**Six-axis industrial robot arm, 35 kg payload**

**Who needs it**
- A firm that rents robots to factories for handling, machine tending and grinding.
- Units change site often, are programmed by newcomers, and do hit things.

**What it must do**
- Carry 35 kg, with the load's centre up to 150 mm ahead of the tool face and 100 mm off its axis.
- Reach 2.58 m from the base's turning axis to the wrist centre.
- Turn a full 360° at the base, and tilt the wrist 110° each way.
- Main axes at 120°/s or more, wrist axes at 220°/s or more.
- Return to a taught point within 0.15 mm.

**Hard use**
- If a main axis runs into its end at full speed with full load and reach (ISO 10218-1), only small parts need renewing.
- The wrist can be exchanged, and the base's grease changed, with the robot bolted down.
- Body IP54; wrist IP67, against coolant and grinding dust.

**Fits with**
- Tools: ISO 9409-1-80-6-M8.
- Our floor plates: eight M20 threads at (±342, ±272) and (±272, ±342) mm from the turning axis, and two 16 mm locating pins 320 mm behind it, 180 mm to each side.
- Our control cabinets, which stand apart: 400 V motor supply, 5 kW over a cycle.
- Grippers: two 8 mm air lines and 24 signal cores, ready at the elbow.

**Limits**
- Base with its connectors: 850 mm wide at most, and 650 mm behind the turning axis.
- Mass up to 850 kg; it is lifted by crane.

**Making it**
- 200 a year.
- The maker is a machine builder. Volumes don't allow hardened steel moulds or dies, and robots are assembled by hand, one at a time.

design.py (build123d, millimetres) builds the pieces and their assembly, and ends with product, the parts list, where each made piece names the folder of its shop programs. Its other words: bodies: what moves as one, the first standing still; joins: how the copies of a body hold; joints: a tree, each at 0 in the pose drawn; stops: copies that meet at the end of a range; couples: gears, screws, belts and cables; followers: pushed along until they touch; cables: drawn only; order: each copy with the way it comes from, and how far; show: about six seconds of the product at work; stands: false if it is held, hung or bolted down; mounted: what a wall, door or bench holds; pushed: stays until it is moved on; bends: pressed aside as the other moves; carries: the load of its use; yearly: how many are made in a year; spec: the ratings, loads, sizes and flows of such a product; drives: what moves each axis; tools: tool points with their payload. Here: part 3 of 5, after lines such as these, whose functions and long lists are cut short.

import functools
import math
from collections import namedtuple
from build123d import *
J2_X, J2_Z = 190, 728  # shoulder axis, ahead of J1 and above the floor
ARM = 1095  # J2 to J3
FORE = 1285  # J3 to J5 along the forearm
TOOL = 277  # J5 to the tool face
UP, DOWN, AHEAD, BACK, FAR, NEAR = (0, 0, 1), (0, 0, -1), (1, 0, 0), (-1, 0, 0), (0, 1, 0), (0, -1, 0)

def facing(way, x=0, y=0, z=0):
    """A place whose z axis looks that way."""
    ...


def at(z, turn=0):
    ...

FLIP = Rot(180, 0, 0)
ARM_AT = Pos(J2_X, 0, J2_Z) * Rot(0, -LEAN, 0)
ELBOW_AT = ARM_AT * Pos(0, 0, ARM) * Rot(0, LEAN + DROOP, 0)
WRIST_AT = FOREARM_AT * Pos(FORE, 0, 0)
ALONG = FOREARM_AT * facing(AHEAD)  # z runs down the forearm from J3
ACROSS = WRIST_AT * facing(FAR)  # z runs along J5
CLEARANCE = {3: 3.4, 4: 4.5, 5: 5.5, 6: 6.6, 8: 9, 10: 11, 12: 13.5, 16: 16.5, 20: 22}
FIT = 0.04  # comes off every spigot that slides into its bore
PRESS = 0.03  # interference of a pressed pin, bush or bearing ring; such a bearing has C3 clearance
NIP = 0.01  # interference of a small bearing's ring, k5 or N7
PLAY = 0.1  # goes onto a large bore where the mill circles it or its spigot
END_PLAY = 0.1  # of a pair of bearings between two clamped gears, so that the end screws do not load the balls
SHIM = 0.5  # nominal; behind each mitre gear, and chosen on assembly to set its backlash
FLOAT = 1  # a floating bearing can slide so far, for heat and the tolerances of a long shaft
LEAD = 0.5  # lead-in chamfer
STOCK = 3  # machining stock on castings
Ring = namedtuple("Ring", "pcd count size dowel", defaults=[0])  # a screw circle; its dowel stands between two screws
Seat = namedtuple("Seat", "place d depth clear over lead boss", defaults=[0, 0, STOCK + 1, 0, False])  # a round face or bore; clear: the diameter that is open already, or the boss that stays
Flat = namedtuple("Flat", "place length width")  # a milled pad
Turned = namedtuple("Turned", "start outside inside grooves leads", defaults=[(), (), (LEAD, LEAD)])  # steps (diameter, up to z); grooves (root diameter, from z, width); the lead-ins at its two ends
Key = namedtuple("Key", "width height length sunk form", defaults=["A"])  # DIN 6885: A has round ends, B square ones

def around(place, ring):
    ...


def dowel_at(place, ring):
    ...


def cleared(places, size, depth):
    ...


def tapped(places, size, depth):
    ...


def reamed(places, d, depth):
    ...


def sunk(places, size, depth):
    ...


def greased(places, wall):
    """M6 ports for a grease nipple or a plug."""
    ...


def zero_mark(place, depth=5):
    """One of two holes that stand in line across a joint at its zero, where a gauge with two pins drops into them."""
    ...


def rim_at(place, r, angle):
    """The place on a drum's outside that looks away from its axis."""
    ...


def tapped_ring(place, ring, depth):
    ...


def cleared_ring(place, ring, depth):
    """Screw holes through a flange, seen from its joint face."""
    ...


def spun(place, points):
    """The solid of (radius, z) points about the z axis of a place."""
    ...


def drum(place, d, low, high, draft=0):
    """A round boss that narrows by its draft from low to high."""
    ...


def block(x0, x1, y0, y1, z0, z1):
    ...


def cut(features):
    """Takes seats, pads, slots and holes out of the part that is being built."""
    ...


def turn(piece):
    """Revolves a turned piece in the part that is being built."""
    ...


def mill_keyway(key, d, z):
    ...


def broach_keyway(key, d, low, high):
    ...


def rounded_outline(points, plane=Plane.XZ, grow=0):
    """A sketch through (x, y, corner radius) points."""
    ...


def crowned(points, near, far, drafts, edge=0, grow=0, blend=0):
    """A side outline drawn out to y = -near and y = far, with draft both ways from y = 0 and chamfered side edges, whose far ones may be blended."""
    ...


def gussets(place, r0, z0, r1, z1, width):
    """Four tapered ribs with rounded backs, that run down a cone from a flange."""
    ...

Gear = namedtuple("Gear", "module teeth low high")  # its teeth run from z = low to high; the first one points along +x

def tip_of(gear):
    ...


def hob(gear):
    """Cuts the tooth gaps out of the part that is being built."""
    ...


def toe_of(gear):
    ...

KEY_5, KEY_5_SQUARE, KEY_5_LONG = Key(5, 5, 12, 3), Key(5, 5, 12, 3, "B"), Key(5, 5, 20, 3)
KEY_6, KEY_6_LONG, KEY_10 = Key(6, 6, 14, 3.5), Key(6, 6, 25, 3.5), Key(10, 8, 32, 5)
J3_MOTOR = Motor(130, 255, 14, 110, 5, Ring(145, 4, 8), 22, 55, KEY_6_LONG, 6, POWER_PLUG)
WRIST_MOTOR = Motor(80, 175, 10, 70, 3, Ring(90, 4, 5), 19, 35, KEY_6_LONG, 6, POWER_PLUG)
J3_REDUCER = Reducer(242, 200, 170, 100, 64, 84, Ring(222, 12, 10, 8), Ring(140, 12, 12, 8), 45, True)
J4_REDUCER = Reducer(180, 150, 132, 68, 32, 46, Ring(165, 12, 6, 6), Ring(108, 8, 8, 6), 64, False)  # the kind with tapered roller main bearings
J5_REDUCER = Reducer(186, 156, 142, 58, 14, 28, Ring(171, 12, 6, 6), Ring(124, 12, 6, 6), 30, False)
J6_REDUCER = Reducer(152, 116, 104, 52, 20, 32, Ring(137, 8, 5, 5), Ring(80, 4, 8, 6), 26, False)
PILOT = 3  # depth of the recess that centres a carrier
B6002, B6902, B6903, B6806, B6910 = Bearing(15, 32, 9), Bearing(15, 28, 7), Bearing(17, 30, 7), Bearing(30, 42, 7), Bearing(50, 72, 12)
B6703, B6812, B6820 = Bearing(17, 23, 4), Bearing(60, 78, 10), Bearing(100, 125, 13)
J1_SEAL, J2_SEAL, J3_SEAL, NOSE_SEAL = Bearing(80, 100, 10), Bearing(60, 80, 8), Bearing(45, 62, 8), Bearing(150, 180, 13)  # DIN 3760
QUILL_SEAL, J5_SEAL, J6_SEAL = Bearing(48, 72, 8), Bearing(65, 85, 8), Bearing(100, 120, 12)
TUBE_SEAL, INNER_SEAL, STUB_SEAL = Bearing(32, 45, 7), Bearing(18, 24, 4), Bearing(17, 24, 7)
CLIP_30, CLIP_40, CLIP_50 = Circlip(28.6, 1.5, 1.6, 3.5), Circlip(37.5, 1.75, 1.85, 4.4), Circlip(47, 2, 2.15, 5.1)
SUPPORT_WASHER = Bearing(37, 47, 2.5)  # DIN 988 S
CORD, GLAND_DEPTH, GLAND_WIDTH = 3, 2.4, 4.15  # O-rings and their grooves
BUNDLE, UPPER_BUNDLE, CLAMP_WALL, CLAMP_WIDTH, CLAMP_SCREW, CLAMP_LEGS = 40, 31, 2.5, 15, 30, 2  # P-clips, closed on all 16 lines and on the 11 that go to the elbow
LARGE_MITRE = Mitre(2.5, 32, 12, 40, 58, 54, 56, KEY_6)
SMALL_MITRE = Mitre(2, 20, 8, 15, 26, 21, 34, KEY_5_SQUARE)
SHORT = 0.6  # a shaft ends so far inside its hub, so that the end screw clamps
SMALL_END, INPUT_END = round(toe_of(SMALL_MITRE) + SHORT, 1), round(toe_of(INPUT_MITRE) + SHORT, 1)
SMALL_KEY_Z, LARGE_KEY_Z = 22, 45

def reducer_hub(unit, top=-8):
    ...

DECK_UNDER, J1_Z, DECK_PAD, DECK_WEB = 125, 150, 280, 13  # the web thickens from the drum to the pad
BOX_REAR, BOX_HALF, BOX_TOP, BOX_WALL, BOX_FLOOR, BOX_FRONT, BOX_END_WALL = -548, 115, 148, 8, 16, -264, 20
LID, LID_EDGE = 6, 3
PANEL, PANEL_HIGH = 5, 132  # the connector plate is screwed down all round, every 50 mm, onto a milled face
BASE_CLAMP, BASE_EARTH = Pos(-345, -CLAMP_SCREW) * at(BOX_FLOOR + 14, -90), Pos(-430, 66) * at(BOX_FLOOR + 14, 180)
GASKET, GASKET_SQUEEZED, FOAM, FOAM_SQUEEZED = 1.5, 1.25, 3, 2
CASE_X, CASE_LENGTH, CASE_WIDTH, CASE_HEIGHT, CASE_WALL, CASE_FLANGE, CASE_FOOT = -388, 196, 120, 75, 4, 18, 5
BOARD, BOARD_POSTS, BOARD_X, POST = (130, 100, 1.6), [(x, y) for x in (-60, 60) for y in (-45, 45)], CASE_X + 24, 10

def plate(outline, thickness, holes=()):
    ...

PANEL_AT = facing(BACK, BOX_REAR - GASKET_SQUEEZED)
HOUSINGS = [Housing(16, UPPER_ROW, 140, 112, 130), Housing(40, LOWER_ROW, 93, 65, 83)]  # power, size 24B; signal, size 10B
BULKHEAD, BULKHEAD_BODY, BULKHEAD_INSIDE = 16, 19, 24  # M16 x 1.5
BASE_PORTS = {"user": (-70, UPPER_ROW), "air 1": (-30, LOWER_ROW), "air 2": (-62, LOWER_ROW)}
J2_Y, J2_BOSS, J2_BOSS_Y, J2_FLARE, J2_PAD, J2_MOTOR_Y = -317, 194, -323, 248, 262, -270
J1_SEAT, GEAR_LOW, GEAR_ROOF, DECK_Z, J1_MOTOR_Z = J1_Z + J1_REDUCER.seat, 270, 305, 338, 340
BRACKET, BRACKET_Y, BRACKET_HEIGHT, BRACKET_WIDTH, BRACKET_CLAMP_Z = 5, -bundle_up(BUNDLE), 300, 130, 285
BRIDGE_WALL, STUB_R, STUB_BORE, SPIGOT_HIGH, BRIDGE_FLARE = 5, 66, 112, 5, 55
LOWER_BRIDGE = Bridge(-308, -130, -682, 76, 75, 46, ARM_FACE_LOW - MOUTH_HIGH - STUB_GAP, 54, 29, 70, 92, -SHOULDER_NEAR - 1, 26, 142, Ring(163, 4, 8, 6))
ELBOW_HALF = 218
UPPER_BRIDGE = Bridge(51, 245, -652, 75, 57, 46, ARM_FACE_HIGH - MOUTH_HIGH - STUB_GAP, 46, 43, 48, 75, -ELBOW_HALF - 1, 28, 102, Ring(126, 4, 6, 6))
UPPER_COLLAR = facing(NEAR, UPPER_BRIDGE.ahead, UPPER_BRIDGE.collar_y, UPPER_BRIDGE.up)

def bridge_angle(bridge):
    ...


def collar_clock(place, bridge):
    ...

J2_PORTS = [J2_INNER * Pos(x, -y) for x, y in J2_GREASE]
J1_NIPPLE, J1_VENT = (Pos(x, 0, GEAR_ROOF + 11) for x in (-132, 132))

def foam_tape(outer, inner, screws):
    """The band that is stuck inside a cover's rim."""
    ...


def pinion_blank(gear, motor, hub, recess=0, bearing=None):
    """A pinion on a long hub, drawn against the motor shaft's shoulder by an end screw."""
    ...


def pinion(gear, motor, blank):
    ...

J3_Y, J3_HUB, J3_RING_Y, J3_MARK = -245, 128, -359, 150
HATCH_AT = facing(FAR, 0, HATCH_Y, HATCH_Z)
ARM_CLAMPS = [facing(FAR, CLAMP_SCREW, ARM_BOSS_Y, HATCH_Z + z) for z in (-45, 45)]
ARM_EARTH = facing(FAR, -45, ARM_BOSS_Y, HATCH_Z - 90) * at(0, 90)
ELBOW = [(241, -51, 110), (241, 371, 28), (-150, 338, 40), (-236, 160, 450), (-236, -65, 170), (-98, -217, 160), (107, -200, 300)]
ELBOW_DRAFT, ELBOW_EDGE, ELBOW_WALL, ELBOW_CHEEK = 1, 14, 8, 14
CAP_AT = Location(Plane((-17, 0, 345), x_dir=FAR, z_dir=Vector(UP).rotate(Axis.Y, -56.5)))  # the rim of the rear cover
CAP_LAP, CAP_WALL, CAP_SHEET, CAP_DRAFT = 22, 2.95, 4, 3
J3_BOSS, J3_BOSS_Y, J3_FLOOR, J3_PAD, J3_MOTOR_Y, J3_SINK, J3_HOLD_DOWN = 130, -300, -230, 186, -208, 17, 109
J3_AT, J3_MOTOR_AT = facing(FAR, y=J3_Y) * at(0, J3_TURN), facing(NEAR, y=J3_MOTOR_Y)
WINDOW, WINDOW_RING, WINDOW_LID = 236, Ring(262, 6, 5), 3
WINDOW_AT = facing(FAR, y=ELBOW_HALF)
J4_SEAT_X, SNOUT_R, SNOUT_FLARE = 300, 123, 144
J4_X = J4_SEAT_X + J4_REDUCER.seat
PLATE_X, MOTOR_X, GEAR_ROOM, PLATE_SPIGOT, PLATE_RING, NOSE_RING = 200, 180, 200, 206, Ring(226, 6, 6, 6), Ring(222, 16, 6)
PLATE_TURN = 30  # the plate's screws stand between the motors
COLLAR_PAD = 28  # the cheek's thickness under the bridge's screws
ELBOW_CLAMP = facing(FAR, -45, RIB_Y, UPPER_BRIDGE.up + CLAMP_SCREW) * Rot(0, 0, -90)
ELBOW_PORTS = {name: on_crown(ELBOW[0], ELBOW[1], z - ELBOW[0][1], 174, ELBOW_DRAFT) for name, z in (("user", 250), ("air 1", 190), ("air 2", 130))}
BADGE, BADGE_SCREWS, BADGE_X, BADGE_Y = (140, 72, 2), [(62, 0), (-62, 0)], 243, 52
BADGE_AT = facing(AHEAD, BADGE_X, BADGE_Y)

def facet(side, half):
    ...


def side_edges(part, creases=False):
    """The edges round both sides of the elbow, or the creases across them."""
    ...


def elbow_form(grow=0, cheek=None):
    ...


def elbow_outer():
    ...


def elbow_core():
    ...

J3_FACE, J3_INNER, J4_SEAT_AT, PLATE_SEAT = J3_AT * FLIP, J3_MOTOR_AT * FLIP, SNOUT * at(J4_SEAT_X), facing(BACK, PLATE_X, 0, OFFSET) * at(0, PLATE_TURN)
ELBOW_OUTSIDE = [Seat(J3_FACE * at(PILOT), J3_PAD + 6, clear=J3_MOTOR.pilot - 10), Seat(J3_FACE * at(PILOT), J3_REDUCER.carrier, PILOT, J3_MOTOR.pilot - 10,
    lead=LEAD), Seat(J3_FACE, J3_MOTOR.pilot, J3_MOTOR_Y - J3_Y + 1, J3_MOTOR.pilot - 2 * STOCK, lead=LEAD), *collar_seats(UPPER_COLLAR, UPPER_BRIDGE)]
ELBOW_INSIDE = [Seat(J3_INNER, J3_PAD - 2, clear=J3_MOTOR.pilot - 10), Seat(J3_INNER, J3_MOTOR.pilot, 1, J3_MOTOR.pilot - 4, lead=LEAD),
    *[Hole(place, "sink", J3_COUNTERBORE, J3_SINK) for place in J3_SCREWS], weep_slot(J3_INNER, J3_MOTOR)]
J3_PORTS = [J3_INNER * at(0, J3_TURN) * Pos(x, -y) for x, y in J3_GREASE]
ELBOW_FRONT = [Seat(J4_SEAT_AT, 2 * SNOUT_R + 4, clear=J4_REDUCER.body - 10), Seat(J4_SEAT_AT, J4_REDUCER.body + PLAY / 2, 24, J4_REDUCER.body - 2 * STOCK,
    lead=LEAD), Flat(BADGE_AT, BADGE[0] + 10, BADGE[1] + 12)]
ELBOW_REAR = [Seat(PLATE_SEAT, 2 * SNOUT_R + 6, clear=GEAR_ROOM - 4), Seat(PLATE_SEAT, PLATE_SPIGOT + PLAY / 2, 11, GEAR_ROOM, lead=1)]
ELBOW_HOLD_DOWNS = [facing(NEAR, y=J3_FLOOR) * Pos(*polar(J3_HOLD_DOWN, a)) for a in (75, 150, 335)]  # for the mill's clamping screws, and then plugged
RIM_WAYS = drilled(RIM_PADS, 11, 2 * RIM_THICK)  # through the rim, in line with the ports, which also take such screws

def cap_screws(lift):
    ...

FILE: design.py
ELBOW_HOLES = (cleared_ring(J3_FACE, J3_REDUCER.output, J3_MOTOR_Y - J3_Y - J3_SINK) + tapped(around(J3_INNER, J3_MOTOR.ring), J3_MOTOR.ring.size, 18)
               + cleared_ring(collar_clock(UPPER_COLLAR, UPPER_BRIDGE), UPPER_BRIDGE.ring, COLLAR_PAD) + tapped(ELBOW_HOLD_DOWNS, 8, 34) + greased(J3_PORTS, J3_MOTOR_Y - J3_Y)
               + zero_mark(rim_at(facing(NEAR, y=J3_BOSS_Y + 10), J3_BOSS + 1.3, J3_MARK), 4)
               + tapped_ring(J4_SEAT_AT, J4_REDUCER.case, 13) + tapped_ring(J4_SEAT_AT, NOSE_RING, 15) + tapped_ring(PLATE_SEAT, PLATE_RING, 17)
               + tapped_ring(WINDOW_AT, WINDOW_RING, ELBOW_WALL + 2)
               + tapped(cap_screws(0), 5, ELBOW_WALL + 2) + tapped([ELBOW_CLAMP], 6, 13) + tapped(ELBOW_PORTS.values(), BULKHEAD, ELBOW_WALL + 5)
               + tapped([BADGE_AT * Pos(x, y) for x, y in BADGE_SCREWS], 4, ELBOW_WALL + 7))


def make_elbow_housing():
    with BuildPart() as elbow:
        add(elbow_outer())
        add(elbow_core(), mode=Mode.SUBTRACT)
        cut(ELBOW_OUTSIDE + ELBOW_INSIDE + ELBOW_FRONT + ELBOW_REAR + RIM_WAYS + ELBOW_HOLES)
    return elbow.part


def cap_form(grow):
    """The elbow's outline between two sides that lean in along the pull."""
    with BuildPart() as form:
        add(crowned(ELBOW, ELBOW_HALF + 30, ELBOW_HALF + 30, (ELBOW_DRAFT, ELBOW_DRAFT), grow=grow))
        split(bisect_by=Plane(CAP_AT).offset(-30))
        for side in (1, -1):
            out = Vector(side * math.cos(math.radians(CAP_DRAFT)), 0, math.sin(math.radians(CAP_DRAFT)))
            split(bisect_by=Plane(CAP_AT * Location(Plane((side * (ELBOW_HALF + 0.6 + grow), 0, 0), z_dir=out))), keep=Keep.BOTTOM)
            split(bisect_by=facet(side, ELBOW_HALF + grow), keep=Keep.BOTTOM)
        fillet([edge for edge in side_edges(form.part) if Plane(CAP_AT).to_local_coords(edge.center()).Z > -29], ELBOW_EDGE + grow)
    return CAP_AT.inverse() * form.part


CAP_HOLES = cleared([CAP_AT.inverse() * p for p in cap_screws(FOAM_SQUEEZED + CAP_WALL)], 5, CAP_WALL + 1)


def make_elbow_cover():
    with BuildPart() as cover:
        add(cap_form(FOAM_SQUEEZED + CAP_WALL))
        split(bisect_by=Plane.XY)
        add(cap_form(FOAM_SQUEEZED), mode=Mode.SUBTRACT)
        cut(CAP_HOLES)
    return cover.part


def make_cover_seal():
    return foam_tape(cap_form(FOAM_SQUEEZED), CAP_AT.inverse() * elbow_form(FOAM_SQUEEZED - FOAM), [CAP_AT.inverse() * p for p in cap_screws(FOAM)])


def window_outline():
    with BuildSketch() as lid:
        Circle(WINDOW_RING.pcd / 2 + 10)
        with Locations(*around(Location(), WINDOW_RING)):
            Circle(CLEARANCE[WINDOW_RING.size] / 2, mode=Mode.SUBTRACT)
    return lid.sketch


def make_elbow_lid():
    return plate(window_outline(), WINDOW_LID)


def badge_outline():
    with BuildSketch() as badge:
        RectangleRounded(*BADGE[:2], 4)
        with Locations(*BADGE_SCREWS):
            Circle(CLEARANCE[4] / 2, mode=Mode.SUBTRACT)
    return badge.sketch


def make_rating_plate():
    return plate(badge_outline(), BADGE[2])


# the wrist's three drives in the elbow; z runs down the forearm from J3
WRIST_MODULE, WHEEL_WIDTH = 1.5, 14
J4_WHEEL_X, J5_WHEEL_X, J6_WHEEL_X = 260, 238, 214
J4_WHEEL, SHAFT_WHEEL = Gear(WRIST_MODULE, 64, 0, WHEEL_WIDTH), Gear(WRIST_MODULE, 52, 0, WHEEL_WIDTH)
STAND_OFF = {"J4": 8, "J5": 8, "J6": 0}  # the two long pinions run in a bearing of their own, in a sleeve whose flange lies under the motor
PINIONS = {name: Gear(WRIST_MODULE, teeth, x - MOTOR_X + STAND_OFF[name], x - MOTOR_X + STAND_OFF[name] + WHEEL_WIDTH)
    for name, teeth, x in (("J4", 24, J4_WHEEL_X), ("J5", 36, J5_WHEEL_X), ("J6", 36, J6_WHEEL_X))}
MOTOR_OUT, MOTOR_ANGLE = WRIST_MODULE * (J4_WHEEL.teeth + PINIONS["J4"].teeth) / 2, {"J4": 90, "J5": 210, "J6": 330}
PINION_HUB, PINION_RECESS, PINION_HOLE, SLEEVED = 29.5, 10, 60, ("J4", "J5")
PINION_BEARINGS = {name: PINIONS[name].low - 2 - B6806.width for name in SLEEVED}
PINION_BLANKS = {name: pinion_blank(gear, WRIST_MOTOR, PINION_HUB, PINION_RECESS, B6806 if name in SLEEVED else None) for name, gear in PINIONS.items()}
SLEEVES = {name: Turned(0, [(WRIST_MOTOR.ring.pcd + 14, STAND_OFF[name]), (WRIST_MOTOR.pilot - FIT, STAND_OFF[name] + WRIST_MOTOR.boss),
    (PINION_HOLE - 2, STAND_OFF[name] + 28), (B6806.outside + 6, z + B6806.width)], [(WRIST_MOTOR.pilot, WRIST_MOTOR.boss + 1), (B6806.outside - 4, z - FLOAT),
    (B6806.outside, z + B6806.width)]) for name, z in PINION_BEARINGS.items()}
SLEEVE_HOLES = cleared_ring(FLIP, WRIST_MOTOR.ring, STAND_OFF["J4"])
J4_WHEEL_RING, J4_TAIL, J4_BORE, TUBE_BEARING_X = Ring(56, 6, 4), 68, 41, J4_WHEEL_X + 2
# The tube bearing locates the tube shaft both ways: its outer ring lies between the J4 wheel's shoulder and a support washer, which the reducer's tail shuts in
SUPPORT_X = TUBE_BEARING_X + B6806.width
TAIL_X = SUPPORT_X + SUPPORT_WASHER.width + END_PLAY
TUBE_SEAL_X = TAIL_X + 1
J4_WHEEL_BLANK = Turned(0, [(tip_of(J4_WHEEL), WHEEL_WIDTH)], [(B6806.outside - 3, TUBE_BEARING_X - J4_WHEEL_X), (B6806.outside, SUPPORT_X - J4_WHEEL_X),
    (SUPPORT_WASHER.outside + 0.2, TAIL_X - J4_WHEEL_X), (J4_TAIL, WHEEL_WIDTH)])
J4_WHEEL_HOLES = cleared_ring(FLIP, J4_WHEEL_RING, TAIL_X - J4_WHEEL_X)
TUBE_SEAT, INNER_SEAT, INNER_BEARING_X = B6806.bore, B6002.bore, 199
J5_WHEEL_BLANK = Turned(0, [(tip_of(SHAFT_WHEEL), WHEEL_WIDTH), (44, J4_WHEEL_X - J5_WHEEL_X - 1), (37, TUBE_BEARING_X - J5_WHEEL_X)], [(TUBE_SEAT, TUBE_BEARING_X - J5_WHEEL_X)])
J6_WHEEL_BLANK = Turned(INNER_BEARING_X + B6002.width - J6_WHEEL_X, [(24, -5), (28, 0), (tip_of(SHAFT_WHEEL), WHEEL_WIDTH)], [(INNER_SEAT, WHEEL_WIDTH)])


def wrist_motor_place(name):
    return at(MOTOR_X, MOTOR_ANGLE[name]) * Pos(MOTOR_OUT, 0)


def make_j4_sleeve():
    return shaft(SLEEVES["J4"], holes=SLEEVE_HOLES)


def make_j5_sleeve():
    return shaft(SLEEVES["J5"], holes=SLEEVE_HOLES)


def make_j4_pinion():
    return pinion(PINIONS["J4"], WRIST_MOTOR, PINION_BLANKS["J4"])


def make_j5_pinion():
    return pinion(PINIONS["J5"], WRIST_MOTOR, PINION_BLANKS["J5"])


def make_j6_pinion():
    return pinion(PINIONS["J6"], WRIST_MOTOR, PINION_BLANKS["J6"])


def make_j4_wheel():
    with BuildPart() as wheel:
        turn(J4_WHEEL_BLANK)
        hob(J4_WHEEL)
        cut(J4_WHEEL_HOLES)
    return wheel.part


def keyed_wheel(gear, blank, key):
    with BuildPart() as wheel:
        turn(blank)
        hob(gear)
        broach_keyway(key, blank.inside[0][0], blank.start, blank.outside[-1][1])
    return wheel.part


def make_j5_wheel():
    return keyed_wheel(SHAFT_WHEEL, J5_WHEEL_BLANK, KEY_5)


def make_j6_wheel():
    return keyed_wheel(SHAFT_WHEEL, J6_WHEEL_BLANK, KEY_5_SQUARE)


J4_TAIL_END = TAIL_X - J4_X
J4_INPUT_HOLES = tapped_ring(at(J4_TAIL_END) * FLIP, J4_WHEEL_RING, 10)


def make_j4_input():
    with BuildPart() as sleeve:
        reducer_hub(J4_REDUCER)
        add(drum(Location(), J4_TAIL - FIT, -J4_REDUCER.length, J4_TAIL_END))
        add(drum(Location(), J4_BORE, 0, J4_TAIL_END), mode=Mode.SUBTRACT)
        cut([Seat(at(J4_TAIL_END) * FLIP, TUBE_SEAL.outside, TUBE_SEAL.width + 1), *J4_INPUT_HOLES])
    return sleeve.part


PLATE_FACE, PLATE_GLAND = PLATE_X + 10, PLATE_X + 3
MOTOR_PLATE = Turned(MOTOR_X, [(2 * SNOUT_R, PLATE_X), (PLATE_SPIGOT - FIT, PLATE_FACE)],
    [(0, INNER_BEARING_X - 11), (B6002.outside - 6, INNER_BEARING_X - FLOAT), (B6002.outside, PLATE_FACE)],
    [(PLATE_SPIGOT - 2 * GLAND_DEPTH, PLATE_GLAND, GLAND_WIDTH)])
PLATE_NIPPLE, PLATE_VENT = (at(MOTOR_X, a) * Pos(70, 0) * FLIP for a in (270, 30))
PLATE_SEATS = [seat for name in PINIONS for seat in (Seat(wrist_motor_place(name) * FLIP, PINION_HOLE, PLATE_FACE - MOTOR_X + 1, over=0.5),
    Seat(wrist_motor_place(name) * FLIP, WRIST_MOTOR.pilot, WRIST_MOTOR.boss + 1, PINION_HOLE, 0.5, LEAD))]
PLATE_BACK = at(MOTOR_X) * FLIP * at(0, PLATE_TURN)
PLATE_HOLES = (cleared(around(PLATE_BACK, PLATE_RING), PLATE_RING.size, PLATE_X - MOTOR_X + 1) + reamed([dowel_at(PLATE_BACK, PLATE_RING)], PLATE_RING.dowel, PLATE_X - MOTOR_X + 1)
               + [hole for name in PINIONS for hole in tapped_ring(wrist_motor_place(name) * FLIP, WRIST_MOTOR.ring, 14)] + greased([PLATE_NIPPLE, PLATE_VENT],
                   PLATE_FACE - MOTOR_X))


def make_motor_plate():
    with BuildPart() as disc:
        turn(MOTOR_PLATE)
        cut(PLATE_SEATS + PLATE_HOLES)
    return disc.part


# ---------------------------------------------------------------- nose, collar and forearm; measured from J3 along the forearm
NOSE_FLANGE_X, NOSE_END, COLLAR_D, COLLAR_END = 322, 363, 208, 424
NOSE = Turned(J4_SEAT_X, [(2 * SNOUT_R - 5, NOSE_FLANGE_X), (COLLAR_D, NOSE_END)],
    [(J4_REDUCER.flange, J4_X), (NOSE_SEAL.outside - 10, NOSE_END - NOSE_SEAL.width), (NOSE_SEAL.outside, NOSE_END)])
NOSE_HOLES = cleared_ring(at(J4_SEAT_X) * FLIP, NOSE_RING, NOSE_FLANGE_X - J4_SEAT_X) + zero_mark(rim_at(at(NOSE_END - 8), COLLAR_D / 2, 0))
FOREARM_RING, FOREARM_SPIGOT, COLLAR_FLOOR = Ring(178, 8, 8, 6), 150, J4_X + 12
COLLAR_BLANK = Turned(J4_X - PILOT, [(NOSE_SEAL.bore, NOSE_END + 2), (COLLAR_D, COLLAR_END)],
    [(J4_REDUCER.carrier, J4_X), (J4_BORE, COLLAR_FLOOR), (126, COLLAR_END - SPIGOT_HIGH - 1), (FOREARM_SPIGOT + PLAY, COLLAR_END)])
COLLAR_MARK = zero_mark(rim_at(at(NOSE_END + 10), COLLAR_D / 2, 0))
POCKET_SCREW = 11  # the flange screws stand in pairs, so many degrees off the middle of each pocket


def pocket_screws(place, ring):
    return [place * Pos(*polar(ring.pcd / 2, 45 + 90 * k + side * POCKET_SCREW)) for k in range(4) for side in (1, -1)]


def pocket_holes(place, ring, holes, depth):
    return holes(pocket_screws(place, ring), ring.size, depth) + reamed([dowel_at(place, ring)], ring.dowel, ring.dowel + 1)


COLLAR_HOLES = pocket_holes(at(COLLAR_END), FOREARM_RING, tapped, 20)
COLLAR_FLOOR_HOLES = cleared_ring(at(J4_X) * FLIP, J4_REDUCER.output, COLLAR_FLOOR - J4_X)


def make_nose():
    with BuildPart() as nose:
        turn(NOSE)
        cut(NOSE_HOLES)
    return nose.part


def make_collar():
    with BuildPart() as collar:
        turn(COLLAR_BLANK)
        cut(COLLAR_HOLES + COLLAR_FLOOR_HOLES + COLLAR_MARK)
    return collar.part

ROOT_R, ROOT_SEAT, ROOT_GUSSET, FOREARM_R, FOREARM_WALL = 105, 472, 556, 71, 8
CUFF_R, CUFF_X, CUFF_GUSSET, FOREARM_END = 95, 998, 922, 1026
FOREARM_PADS, FOREARM_PAD_D, FOREARM_PAD_TOP = (677, 777), 52, 82
WRIST_RING, CARTRIDGE_FLANGE = Ring(160, 8, 8, 6), 112
REST_X, REST_THICK, REST_BORE = 996, 8, 37  # a web on which the shafts lie while the wrist is off
SCALLOP, SCALLOP_WIDTH, ROOT_SCALLOP, WRIST_SCALLOP = 80, 12, 114, 107  # back-faced screw seats
AXIAL = facing(AHEAD)


def scallops(place, out):
    return [Seat(place * Pos(*polar(out, 45 + 90 * k)), SCALLOP, over=SCALLOP_WIDTH) for k in range(4)]


def bevelled_rim(r, seat, stock):
    """The back edge of a flange is cast with a bevel, so that its back-faced seats leave no square edge"""
    return [(r, seat - LEAD), (r - LEAD - stock, seat + stock)]


def forearm_outer():
    with BuildPart() as forearm:
        add(spun(AXIAL, [(0, COLLAR_END - 70), (ROOT_R, COLLAR_END - 45), *bevelled_rim(ROOT_R, ROOT_SEAT, 1), (FOREARM_R + 4, ROOT_SEAT + 8),
            (FOREARM_R, ROOT_SEAT + 16), (FOREARM_R, CUFF_X - 14), (FOREARM_R + 4, CUFF_X - 6), (CUFF_R, CUFF_X), (CUFF_R, FOREARM_END + 40), (0, FOREARM_END + 62)]))
        add(gussets(AXIAL, ROOT_R - 1, ROOT_SEAT, FOREARM_R - 2, ROOT_GUSSET, 52))
        add(gussets(AXIAL, CUFF_R - 1, CUFF_X + 2, FOREARM_R - 2, CUFF_GUSSET, 58))
        for x in FOREARM_PADS:
            add(drum(Pos(x, 0), FOREARM_PAD_D, FOREARM_R - 12, FOREARM_PAD_TOP, 12))
    return forearm.part


def forearm_core():
    bore, rear, front = FOREARM_R - FOREARM_WALL, COLLAR_END - STOCK, FOREARM_END + STOCK
    return spun(AXIAL, [(0, COLLAR_END - 72), (ROOT_R + 1, COLLAR_END - 72), (ROOT_R + 1, rear), (FOREARM_SPIGOT / 2 + STOCK, rear),
        (FOREARM_SPIGOT / 2 + STOCK, rear - SPIGOT_HIGH), (bore + 3, rear - SPIGOT_HIGH), (bore + 6, ROOT_SEAT - 20), (bore, ROOT_SEAT + 10),
                        (bore, REST_X - REST_THICK - 4), (bore - 4, REST_X - REST_THICK), (REST_BORE / 2 - STOCK, REST_X - REST_THICK), (REST_BORE / 2 - STOCK, REST_X),
                        (CARTRIDGE_FLANGE / 2 - STOCK, REST_X), (CARTRIDGE_FLANGE / 2 - STOCK, front), (CUFF_R + 1, front),
                        (CUFF_R + 1, FOREARM_END + 64), (0, FOREARM_END + 64)])


ROOT_FACE, CUFF_FACE = facing(BACK, COLLAR_END), facing(AHEAD, FOREARM_END)
FOREARM_ROOT = [Seat(ROOT_FACE * at(SPIGOT_HIGH), FOREARM_SPIGOT + 10, clear=2 * FOREARM_R - 14), Seat(ROOT_FACE * at(SPIGOT_HIGH), 2 * ROOT_R + 4, SPIGOT_HIGH,
    FOREARM_SPIGOT - FIT, lead=LEAD, boss=True), *pocket_holes(ROOT_FACE, FOREARM_RING, cleared, ROOT_SEAT - COLLAR_END + 2)]
ROOT_SCALLOPS = scallops(AXIAL * at(ROOT_SEAT), ROOT_SCALLOP)
FOREARM_CUFF = [Seat(CUFF_FACE, 2 * CUFF_R + 4, clear=CARTRIDGE_FLANGE - 10), Seat(CUFF_FACE, CARTRIDGE_FLANGE + PLAY, 22, CARTRIDGE_FLANGE - 2 * STOCK,
    lead=LEAD), Seat(facing(AHEAD, REST_X), REST_BORE, REST_THICK + 1, REST_BORE - 2 * STOCK, 1), *pocket_holes(CUFF_FACE, WRIST_RING, tapped, 18)]
FOREARM_HOLES = tapped([Pos(x, 0, FOREARM_PAD_TOP) for x in FOREARM_PADS], 8, 12)


def make_forearm():
    with BuildPart() as forearm:
        add(forearm_outer())
        add(forearm_core(), mode=Mode.SUBTRACT)
        cut(FOREARM_ROOT + ROOT_SCALLOPS + FOREARM_CUFF + FOREARM_HOLES)
    return forearm.part


# ---------------------------------------------------------------- the shafts through the forearm; z runs back from J5
NECK = FORE - FOREARM_END
# The long shafts stay in the forearm, and slide with a key into the sockets of quill and stub, so the wrist comes off at its flange
QUILL_BEARINGS, STUB_BEARINGS, QUILL_SEAL_Z = (60, 110), (SMALL_MITRE.back + SHIM, 100), 132
QUILL_NOSE, QUILL_END, QUILL_SOCKET, TUBE_PLUG, TUBE_PLUG_KEY_Z = 27.5, 175, 140, 33, 159
STUB_OD, STUB_END, STUB_SOCKET, INNER_PLUG, INNER_PLUG_KEY_Z, STUB_SEAL_Z = 28, 139, 113, 15, 127.5, 92
CARTRIDGE_D, CARTRIDGE_RING, CARTRIDGE_THICK, CARTRIDGE_GLAND = 86, Ring(99, 4, 5), 8, NECK - 16
MITRE_CLIP_Z, QUILL_CLIP_Z = round(toe_of(LARGE_MITRE) - 0.05, 1), QUILL_BEARINGS[1] + B6910.width
CARTRIDGE = Turned(QUILL_BEARINGS[0], [(CARTRIDGE_D - FIT, NECK), (CARTRIDGE_FLANGE - FIT, NECK + CARTRIDGE_THICK)],
    [(B6910.outside, QUILL_BEARINGS[0] + B6910.width + END_PLAY), (B6910.outside - 6, QUILL_BEARINGS[1]), (B6910.outside, QUILL_SEAL_Z + 10),
    (B6910.outside + 2, NECK + CARTRIDGE_THICK)], [(CARTRIDGE_D - 2 * GLAND_DEPTH, CARTRIDGE_GLAND, GLAND_WIDTH)])
CARTRIDGE_HOLES = cleared_ring(at(NECK + CARTRIDGE_THICK), CARTRIDGE_RING, CARTRIDGE_THICK)
QUILL = Turned(QUILL_NOSE, [(LARGE_MITRE.bore - 0.02, LARGE_MITRE.back + SHIM), (B6910.bore + 6, QUILL_BEARINGS[0]), (B6910.bore + NIP, QUILL_SEAL_Z - 3),
    (QUILL_SEAL.bore, QUILL_END)], [(B6902.outside, STUB_BEARINGS[0] + B6902.width), (STUB_SEAL.outside, STUB_BEARINGS[1] - END_PLAY), (B6903.outside, QUILL_SOCKET),
    (TUBE_PLUG, QUILL_END)], [(CLIP_40.groove, MITRE_CLIP_Z - CLIP_40.slot, CLIP_40.slot), (CLIP_50.groove, QUILL_CLIP_Z, CLIP_50.slot)], (LEAD, 1.5))
TUBE_OD, TUBE_ID, TUBE_END, TUBE_KEY_Z, TUBE_LAND = 35, 21, FORE - J5_WHEEL_X + 5, FORE - J5_WHEEL_X - 10, FORE - TUBE_SEAL_X - 12
TUBE_SHAFT = Turned(QUILL_SOCKET + FLOAT, [(TUBE_PLUG - FIT, QUILL_END + 2), (TUBE_OD, TUBE_LAND), (TUBE_SEAL.bore, FORE - TUBE_BEARING_X - B6806.width),
    (TUBE_SEAT + NIP, FORE - TUBE_BEARING_X - 0.5), (TUBE_SEAT - 0.02, TUBE_END)], [(TUBE_ID, TUBE_END - INNER_SEAL.width), (INNER_SEAL.outside, TUBE_END)],
    [(CLIP_30.groove, FORE - J5_WHEEL_X, CLIP_30.slot)], (1.5, LEAD))
STUB = Turned(SMALL_END, [(SMALL_MITRE.bore - 0.02, SMALL_MITRE.back), (B6902.bore + NIP, STUB_BEARINGS[0] + B6902.width), (STUB_SEAL.bore, STUB_BEARINGS[1] - 0.5),
    (B6903.bore + NIP, STUB_BEARINGS[1] + B6903.width), (20, STUB_BEARINGS[1] + B6903.width + 2), (STUB_OD, STUB_END)], [(0, STUB_SOCKET), (INNER_PLUG, STUB_END)], leads=(LEAD, 1))
STUB_HOLES = tapped([at(SMALL_END) * FLIP], 5, 13)
QUILL_KEYWAY = (KEY_6_LONG, TUBE_PLUG, QUILL_SOCKET + 3, QUILL_END)
STUB_SLOT = Key(KEY_5_LONG.width, 9, 28, 7.5)  # the stub's keyway is milled through the wall of its socket, so the key is bonded into the shaft
INNER_OD, INNER_END, INNER_KEY_Z = 18, FORE - INNER_BEARING_X - SHORT, FORE - J6_WHEEL_X - 4
# A sealed ball bearing, pressed on against a shoulder, carries the inner shaft in the tube; its outer ring floats in a reamed bore. It lifts the first whirling
#   speed of the two shafts to 4700 rpm, where J6 at full speed asks 2400.
STEADY_Z = TUBE_SHAFT.start + 215
TUBE_HOLES = reamed([at(TUBE_SHAFT.start) * FLIP], B6703.outside, STEADY_Z + B6703.width + 2 * FLOAT - TUBE_SHAFT.start)
INNER_SHAFT = Turned(STUB_SOCKET + FLOAT, [(INNER_PLUG - FIT, STUB_END + 2), (B6703.bore - 1, STEADY_Z - 1), (B6703.bore + NIP, STEADY_Z + B6703.width),
    (INNER_OD, FORE - J6_WHEEL_X - WHEEL_WIDTH), (INNER_SEAT - 0.02, INNER_END)], leads=(1.5, LEAD))
INNER_HOLES = tapped([at(INNER_END)], 6, 14)
KEYWAYS = {"quill": [(KEY_6, LARGE_MITRE.bore, LARGE_KEY_Z)], "tube": [(KEY_5, TUBE_SEAT, TUBE_KEY_Z), (KEY_6_LONG, TUBE_PLUG, TUBE_PLUG_KEY_Z)],
    "stub": [(SMALL_MITRE.key, SMALL_MITRE.bore, SMALL_KEY_Z), (STUB_SLOT, STUB_OD, STUB_SOCKET + 2 + STUB_SLOT.length / 2)],
    "inner": [(KEY_5_SQUARE, INNER_SEAT, INNER_KEY_Z), (KEY_5_LONG, INNER_PLUG, INNER_PLUG_KEY_Z)]}


def shaft(blank, keyways=(), holes=(), socket=None):
    with BuildPart() as part:
        turn(blank)
        for keyway in keyways:
            mill_keyway(*keyway)
        if socket:
            broach_keyway(*socket)
        cut(holes)
    return part.part


def make_cartridge():
    return shaft(CARTRIDGE, holes=CARTRIDGE_HOLES)


def make_quill():
    return shaft(QUILL, KEYWAYS["quill"], socket=QUILL_KEYWAY)


def make_tube_shaft():
    return shaft(TUBE_SHAFT, KEYWAYS["tube"], TUBE_HOLES)


def make_stub_shaft():
    return shaft(STUB, KEYWAYS["stub"], STUB_HOLES)


def make_inner_shaft():
    return shaft(INNER_SHAFT, KEYWAYS["inner"], INNER_HOLES)


# ---------------------------------------------------------------- wrist; the origin lies where J4, J5 and J6 meet
NECK_R, NECK_FLANGE, NECK_SEAT, NECK_GUSSET, NECK_PAD = 66, 94, -245, -180, (-176, -116, 75)
NECK_STEP = [(NECK_R, -110), (NECK_R - 7, -104), (NECK_R - 7, -20), (0, -20)]  # the shoulder behind the head
J5_Y, DRUM_OUT, DRUM_NEAR, DRUM_FAR, HEAD_R, HEAD_FAR = -116, 99, -110, -44, 70, 69
J5_SEAT_Y, J5_REAR_Y = J5_Y + J5_REDUCER.seat, J5_Y + J5_REDUCER.length
J5_AT = facing(NEAR, y=J5_Y)
BEVEL_ROOM, TRUNNION_Y, TRUNNION_PILOT, TRUNNION_FLANGE, TRUNNION_THICK, TRUNNION_RING = 96, 59, 46, 94, 7, Ring(82, 4, 5)


def wrist_outer():
    with BuildPart() as wrist:
        add(spun(AXIAL, [(0, -NECK - 62), (NECK_FLANGE, -NECK - 40), *bevelled_rim(NECK_FLANGE, NECK_SEAT, 2), (NECK_R + 4, NECK_SEAT + 8),
            (NECK_R, NECK_SEAT + 14), *NECK_STEP]))
        add(gussets(AXIAL, NECK_FLANGE - 1, NECK_SEAT, NECK_R - 2, NECK_GUSSET + 15, 24))
        add(crowned([(NECK_PAD[0], -NECK_PAD[2], 5), (NECK_PAD[1], -NECK_PAD[2], 5), (NECK_PAD[1], NECK_PAD[2], 5), (NECK_PAD[0], NECK_PAD[2], 5)], 20, 20,
            (3, 3)))
        add(spun(facing(FAR), [(0, DRUM_NEAR), (DRUM_OUT - 2, DRUM_NEAR), (DRUM_OUT, 0), (HEAD_R, 0), (HEAD_R - 2, HEAD_FAR - 4), (HEAD_R - 6, HEAD_FAR),
            (0, HEAD_FAR)]))
    return wrist.part


def wrist_cores():
    bore, face = CARTRIDGE_D / 2 - STOCK, -NECK - STOCK
    with BuildPart() as room:
        add(spun(AXIAL, [(0, -NECK - 64), (NECK_FLANGE + 1, -NECK - 64), (NECK_FLANGE + 1, face), (bore, face), (bore, -NECK + 30), (NECK_R - 10, -NECK + 42),
            (NECK_R - 10, -118), (bore, -100), (bore, -20), (0, -20)]))
        add(spun(facing(FAR), [(0, DRUM_NEAR - 30), (DRUM_OUT - 10, DRUM_NEAR - 30), (DRUM_OUT - 10, J5_SEAT_Y - STOCK),
            (J5_REDUCER.body / 2 - STOCK, J5_SEAT_Y - STOCK), (J5_REDUCER.body / 2 - STOCK, J5_REAR_Y + 2), (BEVEL_ROOM / 2, J5_REAR_Y + 2),
            (BEVEL_ROOM / 2, TRUNNION_Y - 16), (TRUNNION_PILOT / 2 - STOCK, TRUNNION_Y - 16), (TRUNNION_PILOT / 2 - STOCK, HEAD_FAR + 30), (0, HEAD_FAR + 30)]))
    with BuildPart() as waist:  # frees the tilting housing's way round the head
        add(spun(facing(FAR), [(HEAD_R, DRUM_FAR), (DRUM_OUT + 1, DRUM_FAR), (DRUM_OUT + 1, 1), (HEAD_R, 1)]))
        add(spun(AXIAL, [(0, NECK_STEP[0][1]), *NECK_STEP]), mode=Mode.SUBTRACT)
    return [room.part, waist.part]


NECK_FACE, J5_SEAT_AT, TRUNNION_SEAT = facing(BACK, -NECK), facing(NEAR, y=J5_SEAT_Y), facing(FAR, y=TRUNNION_Y)
WRIST_NECK = [Seat(NECK_FACE, 2 * NECK_FLANGE + 4, clear=CARTRIDGE_D - 10), Seat(NECK_FACE, CARTRIDGE_D, NECK - 28, CARTRIDGE_D - 2 * STOCK, lead=1),
    *pocket_holes(NECK_FACE, WRIST_RING, cleared, NECK + NECK_SEAT + 2), *tapped_ring(NECK_FACE, CARTRIDGE_RING, 10)]
WRIST_SCALLOPS = scallops(AXIAL * at(NECK_SEAT), WRIST_SCALLOP)
WRIST_NEAR = [Seat(facing(NEAR, y=DRUM_NEAR), J5_REDUCER.flange + 2, J5_SEAT_Y - DRUM_NEAR, J5_REDUCER.body - 2 * STOCK, 1),
    Seat(J5_SEAT_AT, J5_REDUCER.body + PLAY, J5_REAR_Y + 1 - J5_SEAT_Y, J5_REDUCER.body - 2 * STOCK, 1, LEAD), *tapped_ring(J5_SEAT_AT, J5_REDUCER.case, 13)]
WRIST_FAR = [Seat(facing(FAR, y=HEAD_FAR), TRUNNION_FLANGE + 2, HEAD_FAR - TRUNNION_Y, TRUNNION_PILOT - 2 * STOCK, 1),
    Seat(TRUNNION_SEAT, TRUNNION_PILOT, 17, TRUNNION_PILOT - 2 * STOCK, 1, LEAD), *tapped_ring(TRUNNION_SEAT, TRUNNION_RING, 10.5)]
WRIST_PORTS = [facing(DOWN, 0, y, -HEAD_R) for y in (-25, 25)]  # grease in and out
WRIST_HOLES = tapped([facing(way, x, 0, way[2] * NECK_PAD[2]) for way in (UP, DOWN) for x in (NECK_PAD[0] + 14, NECK_PAD[1] - 14)], 6,
    10) + greased(WRIST_PORTS, HEAD_R - BEVEL_ROOM / 2) + zero_mark(facing(DOWN, 0, HEAD_FAR - 14, 1.6 - HEAD_R))


def make_wrist_body():
    with BuildPart() as wrist:
        add(wrist_outer())
        for core in wrist_cores():
            add(core, mode=Mode.SUBTRACT)
        cut(WRIST_NECK + WRIST_SCALLOPS + WRIST_NEAR + WRIST_FAR + WRIST_HOLES)
    return wrist.part


# the tilting housing and its gear train
HAND_HALF, HAND_REAR, HAND_FRONT, HAND_NEAR, EAR_INNER, HAND_FAR = 86, 102, 184, J5_Y + PILOT, 72, 114
BARREL_R, J6_SEAT_X, J5_RANGE, NECK_CLEAR, J6_MOUTH = 82, 215, 125, 78, 70
J6_X = J6_SEAT_X + J6_REDUCER.seat
J6_AT = facing(AHEAD, J6_X)
POCKET_Y, POCKET_R, EAR_BEARING_Y, EAR_CORE = 92, 41, 82, 66
TRAIN_GEAR = Gear(1.5, 45, POCKET_Y + 1, POCKET_Y + 15)
TRAIN_STEP = TRAIN_GEAR.module * TRAIN_GEAR.teeth
CROSS_X = 2 * TRAIN_STEP
CROSS_BEARINGS, BUSH_D, BUSH_COLLAR, BUSH_LIP, IDLER_PLUG = (SMALL_MITRE.back + SHIM, POCKET_Y - B6002.width), 46, 70, 8, 12
BUSH_RING, BUSH_SINK, EAR_RELIEF = Ring(58, 4, 4), 4.5, 2 * HEAD_R + 6  # the relief leaves 3 between ear and head
SIDE_Y, SIDE_R, SIDE_FRONT, SIDE_SINK = -130, 88, 134, 6.5
SIDE_SCREWS, SIDE_DOWELS, SIDE_SCREW_SINK = [(114, 68), (120, 34), (122, 0), (120, -34), (114, -68)], [(117, 51), (117, -51)], 8.5
COVER_SCREWS, COVER = [(x, side * 62) for x in (0, 55, 110, 165) for side in (1, -1)] + [(-56, 30), (-56, -30)], 4
ACCESSORY = [(x, side * z) for x, z in ((150, 66), (170, 26)) for side in (1, -1)]
HAND_OUTLINE = [(-HAND_HALF, -HAND_HALF, HAND_HALF - 1), (HAND_FRONT, -HAND_HALF, 8), (HAND_FRONT, HAND_HALF, 8), (-HAND_HALF, HAND_HALF, HAND_HALF - 1)]


def hand_outer():
    with BuildPart() as hand:
        add(crowned(HAND_OUTLINE, STOCK - HAND_NEAR, HAND_FAR + STOCK, (1, 1)))
        add(spun(AXIAL, [(0, HAND_FRONT - 20), (BARREL_R, HAND_FRONT - 20), (BARREL_R, J6_SEAT_X + 35), (0, J6_SEAT_X + 55)]))
    return hand.part


def gear_pocket(stock=0):
    with BuildSketch(facing(FAR, CROSS_X / 2, POCKET_Y + stock)) as pocket:
        SlotCenterToCenter(CROSS_X, 2 * (POCKET_R - stock))
    return pocket.sketch


def hand_cores():
    swing, bore = math.radians(180 - J5_RANGE), J6_REDUCER.body / 2 - STOCK
    x_at = lambda z: (NECK_CLEAR + z * math.cos(swing)) / math.sin(swing)
    top = HAND_HALF + 2
    with BuildPart() as fork:  # the room between ear and cheek, bevelled for the neck at both ends of J5's range
        add(block(-top, HAND_REAR, HAND_NEAR - 5, EAR_INNER - STOCK, -top, top))
        with BuildSketch(Plane.XZ.offset(STOCK - EAR_INNER)):
            Polygon((0, -top), (x_at(top), -top), (x_at(0), 0), (x_at(top), top), (0, top), align=None)
        extrude(amount=2 * EAR_INNER - STOCK)
        add(drum(facing(FAR), EAR_CORE, 0, HAND_FAR + 30))
        extrude(gear_pocket(STOCK), 50)
    high, front, rear = HAND_HALF - 12, HAND_FRONT - 10, HAND_REAR + 8
    with BuildPart() as room:  # the mitre gears' room, and the socket of the J6 reducer
        side = [(front, high, 4), (x_at(high) + 12, high, 4), (rear, 8, 10)]
        extrude(rounded_outline(side + [(x, -z, r) for x, z, r in side[::-1]], Plane.XZ.offset(10 - POCKET_Y)), 2 * POCKET_Y - 16, dir=NEAR)
        add(drum(facing(FAR, CROSS_X), BUSH_COLLAR + 24, POCKET_Y, CROSS_BEARINGS[0] + 2, 12), mode=Mode.SUBTRACT)
        add(drum(facing(FAR, CROSS_X), BUSH_D - 2 * STOCK, 0, HAND_FAR + 30))
        add(spun(AXIAL, [(0, CROSS_X), (J6_MOUTH / 2, CROSS_X), (J6_MOUTH / 2, J6_X - J6_REDUCER.length + 1), (bore, J6_X - J6_REDUCER.length + 1),
            (bore, J6_SEAT_X + STOCK), (BARREL_R + 1, J6_SEAT_X + STOCK), (BARREL_R + 1, J6_SEAT_X + 57), (0, J6_SEAT_X + 57)]))
    return [fork.part, room.part]


EAR_FACE, POCKET_AT, J6_SEAT_AT = facing(NEAR, y=EAR_INNER - STOCK), facing(FAR, y=POCKET_Y), facing(AHEAD, J6_SEAT_X)
HAND_FLATS = [Flat(facing(FAR, (HAND_FRONT - HAND_HALF) / 2, HAND_FAR), HAND_FRONT + HAND_HALF + 2, 2 * HAND_HALF + 2),
    Flat(facing(NEAR, (HAND_FRONT + HAND_REAR) / 2, HAND_NEAR), HAND_FRONT - HAND_REAR + 2, 2 * HAND_HALF + 2)]
HAND_FAR_SIDE = [Seat(POCKET_AT, B6812.outside - 6, POCKET_Y - EAR_INNER + STOCK + 1, EAR_CORE, 1), Seat(POCKET_AT, B6812.outside, B6812.width + 3,
    B6812.outside - 6, 1, LEAD), Seat(POCKET_AT * Pos(CROSS_X, 0), BUSH_COLLAR + 1, BUSH_LIP, over=1), Seat(POCKET_AT * Pos(CROSS_X, 0, -BUSH_LIP), BUSH_D,
    POCKET_Y - BUSH_LIP - CROSS_BEARINGS[0], BUSH_D - 2 * STOCK, 1, LEAD),
                 *reamed([POCKET_AT * Pos(TRAIN_STEP, 0)], IDLER_PLUG, 14),
                 *tapped([facing(FAR, x, HAND_FAR, z) for x, z in COVER_SCREWS], 5, 13)]
HAND_NEAR_SIDE = [Seat(EAR_FACE, EAR_RELIEF, STOCK, B6812.outside - 6, 1), Seat(EAR_FACE * at(-STOCK), J5_SEAL.outside, J5_SEAL.width,
    B6812.outside - 6, 1, LEAD), *tapped([facing(NEAR, x, HAND_NEAR, z) for x, z in SIDE_SCREWS], 8, 19),
                  *reamed([facing(NEAR, x, HAND_NEAR, z) for x, z in SIDE_DOWELS], 6, 7), *tapped([facing(NEAR, x, HAND_NEAR, z) for x, z in ACCESSORY], 6, 12)]
HAND_FRONT_SIDE = [Seat(J6_SEAT_AT, 2 * BARREL_R + 4, clear=J6_REDUCER.body - 10), Seat(J6_SEAT_AT, J6_REDUCER.body + PLAY, J6_REDUCER.length - J6_REDUCER.seat
    + 2, J6_MOUTH, lead=LEAD), *tapped_ring(J6_SEAT_AT, J6_REDUCER.case, 11)]
HAND_PORTS = [facing(DOWN, HAND_FRONT - 18, y, -HAND_HALF) for y in (-45, 45)]  # grease in and out
HAND_HOLES = tapped(HAND_PORTS, 6, 14) + tapped_ring(POCKET_AT * Pos(CROSS_X, 0, -BUSH_LIP), BUSH_RING, 11) + zero_mark(facing(DOWN, 0, EAR_INNER + 10, 1.4 - HAND_HALF))


def make_tilting_housing():
    with BuildPart() as hand:
        add(hand_outer())
        for core in hand_cores():
            add(core, mode=Mode.SUBTRACT)
        extrude(gear_pocket(), HAND_FAR + STOCK - POCKET_Y, mode=Mode.SUBTRACT)
        cut(HAND_FLATS + HAND_FAR_SIDE + HAND_NEAR_SIDE + HAND_FRONT_SIDE + HAND_HOLES)
    return hand.part


SIDE_THICK = HAND_NEAR - SIDE_Y
SIDE_TOP = at(SIDE_THICK)
SIDE_OUTSIDE = (cleared(around(SIDE_TOP, J5_REDUCER.output), 6, SIDE_THICK + 1) + sunk(around(SIDE_TOP, J5_REDUCER.output), 6, SIDE_SINK)
                + cleared([SIDE_TOP * Pos(x, y) for x, y in SIDE_SCREWS], 8, SIDE_THICK + 1) + sunk([SIDE_TOP * Pos(x, y) for x, y in SIDE_SCREWS], 8,
                    SIDE_SCREW_SINK))
SIDE_INSIDE = [Seat(FLIP, J5_REDUCER.carrier + PLAY, PILOT, over=1, lead=LEAD),
    *reamed([dowel_at(at(PILOT) * FLIP, J5_REDUCER.output)] + [Pos(x, y) * FLIP for x, y in SIDE_DOWELS], 6, 7)]
SIDE_EDGE = 2


def side_outline():
    with BuildSketch() as side:
        with BuildLine():
            ThreePointArc((0, SIDE_R), (-SIDE_R, 0), (0, -SIDE_R))
            Line((0, -SIDE_R), (SIDE_FRONT - 14, 3 - HAND_HALF))
            ThreePointArc((SIDE_FRONT - 14, 3 - HAND_HALF), (SIDE_FRONT, 0), (SIDE_FRONT - 14, HAND_HALF - 3))
            Line((SIDE_FRONT - 14, HAND_HALF - 3), (0, SIDE_R))
        make_face()
        fillet(side.vertices().group_by(Axis.X)[-1], 12)
    return side.sketch


def make_side_plate():
    with BuildPart() as side:
        extrude(side_outline(), SIDE_THICK)
        chamfer(side.edges().group_by(Axis.Z)[-1], SIDE_EDGE)
        cut(SIDE_OUTSIDE + SIDE_INSIDE)
    return side.part


COVER_PORTS = [Pos(x, y, COVER) for x, y in ((TRAIN_STEP / 2, -30), (1.5 * TRAIN_STEP, 30))]  # grease in and out of the train's pocket
COVER_HOLES = tapped(COVER_PORTS, 6, COVER + 2)


def cover_outline(gasket=False):
    with BuildSketch() as cover:
        add(rounded_outline(HAND_OUTLINE, Plane.XY, -3))
        if gasket:
            with Locations((CROSS_X / 2, 0)):
                SlotCenterToCenter(CROSS_X, 2 * POCKET_R, mode=Mode.SUBTRACT)
        with Locations(*COVER_SCREWS):
            Circle(CLEARANCE[5] / 2, mode=Mode.SUBTRACT)
    return cover.sketch


def make_gear_cover():
    return plate(cover_outline(), COVER, COVER_HOLES)


def make_cover_gasket():
    return plate(cover_outline(True), GASKET)


# the cross shafts and their housings; z runs along J5
CROSS_BORE = [(B6002.outside, CROSS_BEARINGS[0] + B6002.width + END_PLAY), (B6002.outside - 5, CROSS_BEARINGS[1]), (B6002.outside, POCKET_Y)]
TRUNNION = Turned(CROSS_BEARINGS[0], [(42, TRUNNION_Y - 14), (TRUNNION_PILOT - FIT, TRUNNION_Y), (TRUNNION_FLANGE, TRUNNION_Y + TRUNNION_THICK),
    (J5_SEAL.bore, EAR_BEARING_Y), (B6812.bore + PRESS, POCKET_Y)], CROSS_BORE)
TRUNNION_HOLES = cleared_ring(at(TRUNNION_Y) * FLIP, TRUNNION_RING, TRUNNION_THICK)
CROSS_BUSH = Turned(CROSS_BEARINGS[0], [(BUSH_D - FIT, POCKET_Y - BUSH_LIP), (BUSH_COLLAR, POCKET_Y)], CROSS_BORE)
BUSH_HOLES = cleared_ring(at(POCKET_Y), BUSH_RING, BUSH_LIP) + sunk(around(at(POCKET_Y), BUSH_RING), BUSH_RING.size, BUSH_SINK)
CROSS_END, TRAIN_KEY_Z = TRAIN_GEAR.high - SHORT, POCKET_Y + 8.5
CROSS_SHAFT = Turned(SMALL_END, [(SMALL_MITRE.bore - 0.02, SMALL_MITRE.back), (B6002.bore + NIP, CROSS_BEARINGS[0] + B6002.width), (B6002.bore + 3, CROSS_BEARINGS[1]),
    (B6002.bore + NIP, POCKET_Y - 1), (SMALL_MITRE.bore - 0.02, CROSS_END)])
CROSS_HOLES = tapped([at(SMALL_END) * FLIP, at(CROSS_END)], 5, 13)
KEYWAYS["cross"] = [(SMALL_MITRE.key, SMALL_MITRE.bore, z) for z in (SMALL_KEY_Z, TRAIN_KEY_Z)]
TRAIN_BLANK = Turned(POCKET_Y, [(24, TRAIN_GEAR.low), (tip_of(TRAIN_GEAR), TRAIN_GEAR.high)], [(SMALL_MITRE.bore, TRAIN_GEAR.high)])
IDLER_BEARING_Y = TRAIN_GEAR.high - B6002.width - 2
IDLER_BLANK = Turned(TRAIN_GEAR.low, [(tip_of(TRAIN_GEAR), TRAIN_GEAR.high)], [(B6002.outside - 5, IDLER_BEARING_Y), (B6002.outside - NIP, TRAIN_GEAR.high)])
IDLER_END = IDLER_BEARING_Y + B6002.width - SHORT
IDLER_PIN = Turned(POCKET_Y - 14, [(IDLER_PLUG + PRESS, POCKET_Y), (20, IDLER_BEARING_Y), (B6002.bore, IDLER_END)])
IDLER_PIN_HOLES = tapped([at(IDLER_END)], 6, 13)


def make_trunnion():
    return shaft(TRUNNION, holes=TRUNNION_HOLES)


def make_cross_bush():
    return shaft(CROSS_BUSH, holes=BUSH_HOLES)


def make_cross_shaft():
    return shaft(CROSS_SHAFT, KEYWAYS["cross"], CROSS_HOLES)


def make_train_gear():
    return keyed_wheel(TRAIN_GEAR, TRAIN_BLANK, SMALL_MITRE.key)


def make_idler_gear():
    with BuildPart() as idler:
        turn(IDLER_BLANK)
        hob(TRAIN_GEAR)
    return idler.part


def make_idler_pin():
    return shaft(IDLER_PIN, holes=IDLER_PIN_HOLES)


# J6's cap and the tool flange; z runs along J6 from J5
CAP_START, CAP_END, CAP_SINK = J6_X - J6_REDUCER.front, 262, 6
J6_CAP = Turned(CAP_START, [(J6_REDUCER.flange, CAP_END)], [(J6_REDUCER.body, J6_X + 1), (J6_SEAL.bore + 10, CAP_END - J6_SEAL.width),
    (J6_SEAL.outside, CAP_END)])
J6_CAP_SCREWS = around(at(CAP_END), J6_REDUCER.case)
J6_CAP_HOLES = cleared(J6_CAP_SCREWS, 5, CAP_END - CAP_START + 1) + sunk(J6_CAP_SCREWS, 5, CAP_SINK)
J6_MARK = zero_mark(rim_at(at(CAP_END - 8), J6_REDUCER.flange / 2, 0))  # its mate is the flange's pin hole
TOOL_D, TOOL_BORE, TOOL_RING, TOOL_STEP, TOOL_SINK = 100, 50, Ring(80, 6, 8), 6, 12  # ISO 9409-1-80-6-M8
TOOL_FLANGE = Turned(J6_X - PILOT, [(TOOL_BORE - FIT, J6_X), (J6_SEAL.bore, CAP_END + 2), (J6_REDUCER.flange - 4, TOOL - TOOL_STEP), (TOOL_D, TOOL)],
    [(0, TOOL - 8), (TOOL_BORE, TOOL)])
# Four screws, between the standard's holes, hold the flange on the carrier; its spigot centres it, and a diamond pin sets its angle
TOOL_SCREWS, TOOL_DOWEL = [Pos(*polar(J6_REDUCER.output.pcd / 2, a)) for a in (60, 120, 240, 300)], dowel_at(Location(), J6_REDUCER.output)
J6_OUTPUT_HOLES = tapped(TOOL_SCREWS, 8, 18) + reamed([TOOL_DOWEL], 6, 7)
TOOL_BACK_HOLES = reamed([at(J6_X) * TOOL_DOWEL * FLIP], 6, 7)
TOOL_HOLES = (tapped_ring(at(TOOL), TOOL_RING, 14) + reamed([dowel_at(at(TOOL), TOOL_RING)], 8, 14) + reamed([Pos(-42, 0, TOOL)], 6, 10)
              + cleared([at(TOOL) * p for p in TOOL_SCREWS], 8, TOOL - J6_X + 1) + sunk([at(TOOL) * p for p in TOOL_SCREWS], 8, TOOL_SINK))


def make_j6_cap():
    return shaft(J6_CAP, holes=J6_CAP_HOLES + J6_MARK)


def make_tool_flange():
    return shaft(TOOL_FLANGE, holes=TOOL_HOLES + TOOL_BACK_HOLES)


# ---------------------------------------------------------------- where the units stand
J1_AT = facing(DOWN, z=J1_Z)
J2_CASE, J3_CASE, J3_CARRIER = ARM_AT * facing(FAR, y=J2_Y), ARM_AT * facing(FAR, 0, J3_Y, ARM), ELBOW_AT * J3_AT
J4_CASE, J5_CASE, J6_CASE = ALONG * at(J4_X), WRIST_AT * J5_AT, WRIST_AT * J6_AT
SIDE_AT, COVER_AT, TOOL_AT = WRIST_AT * facing(NEAR, y=HAND_NEAR), ACROSS * at(HAND_FAR + GASKET_SQUEEZED), WRIST_AT * AXIAL
HATCH_IN, CASE_AT, BOARD_AT = ARM_AT * HATCH_AT, Pos(CASE_X, 0, BOX_TOP + LID + GASKET_SQUEEZED), Pos(BOARD_X, 0, BOX_TOP + LID + POST)
BRIDGES = [Pos(J2_X, 0, J2_Z) * Rot(0, -bridge_angle(LOWER_BRIDGE), 0), ELBOW_AT * Rot(0, -bridge_angle(UPPER_BRIDGE), 0)]
SOCKETS = [PANEL_AT * Pos(housing.y, -housing.z, PANEL) for housing in HOUSINGS]
PORTS = {name: [PANEL_AT * Pos(y, -z, PANEL), ELBOW_AT * ELBOW_PORTS[name]] for name, (y, z) in BASE_PORTS.items()}
CLAMPS = [BASE_CLAMP, facing(FAR, CLAMP_SCREW, BRACKET_Y, DECK_Z + BRACKET_CLAMP_Z), *[ARM_AT * p for p in ARM_CLAMPS], ELBOW_AT * ELBOW_CLAMP]
EARTHS, CLINCH_NUT = [BASE_EARTH, ARM_AT * ARM_EARTH], CLAMPS[1] * at(-BRACKET) * FLIP
GREASE_NIPPLES = [J1_NIPPLE, ALONG * PLATE_NIPPLE, J2_PORTS[0], ELBOW_AT * J3_PORTS[0]]
GREASE_PLUGS = [J1_VENT, ALONG * PLATE_VENT, *[WRIST_AT * p * at(-1) for p in WRIST_PORTS + HAND_PORTS], *[COVER_AT * p for p in COVER_PORTS],
    J2_PORTS[1], ELBOW_AT * J3_PORTS[1]]
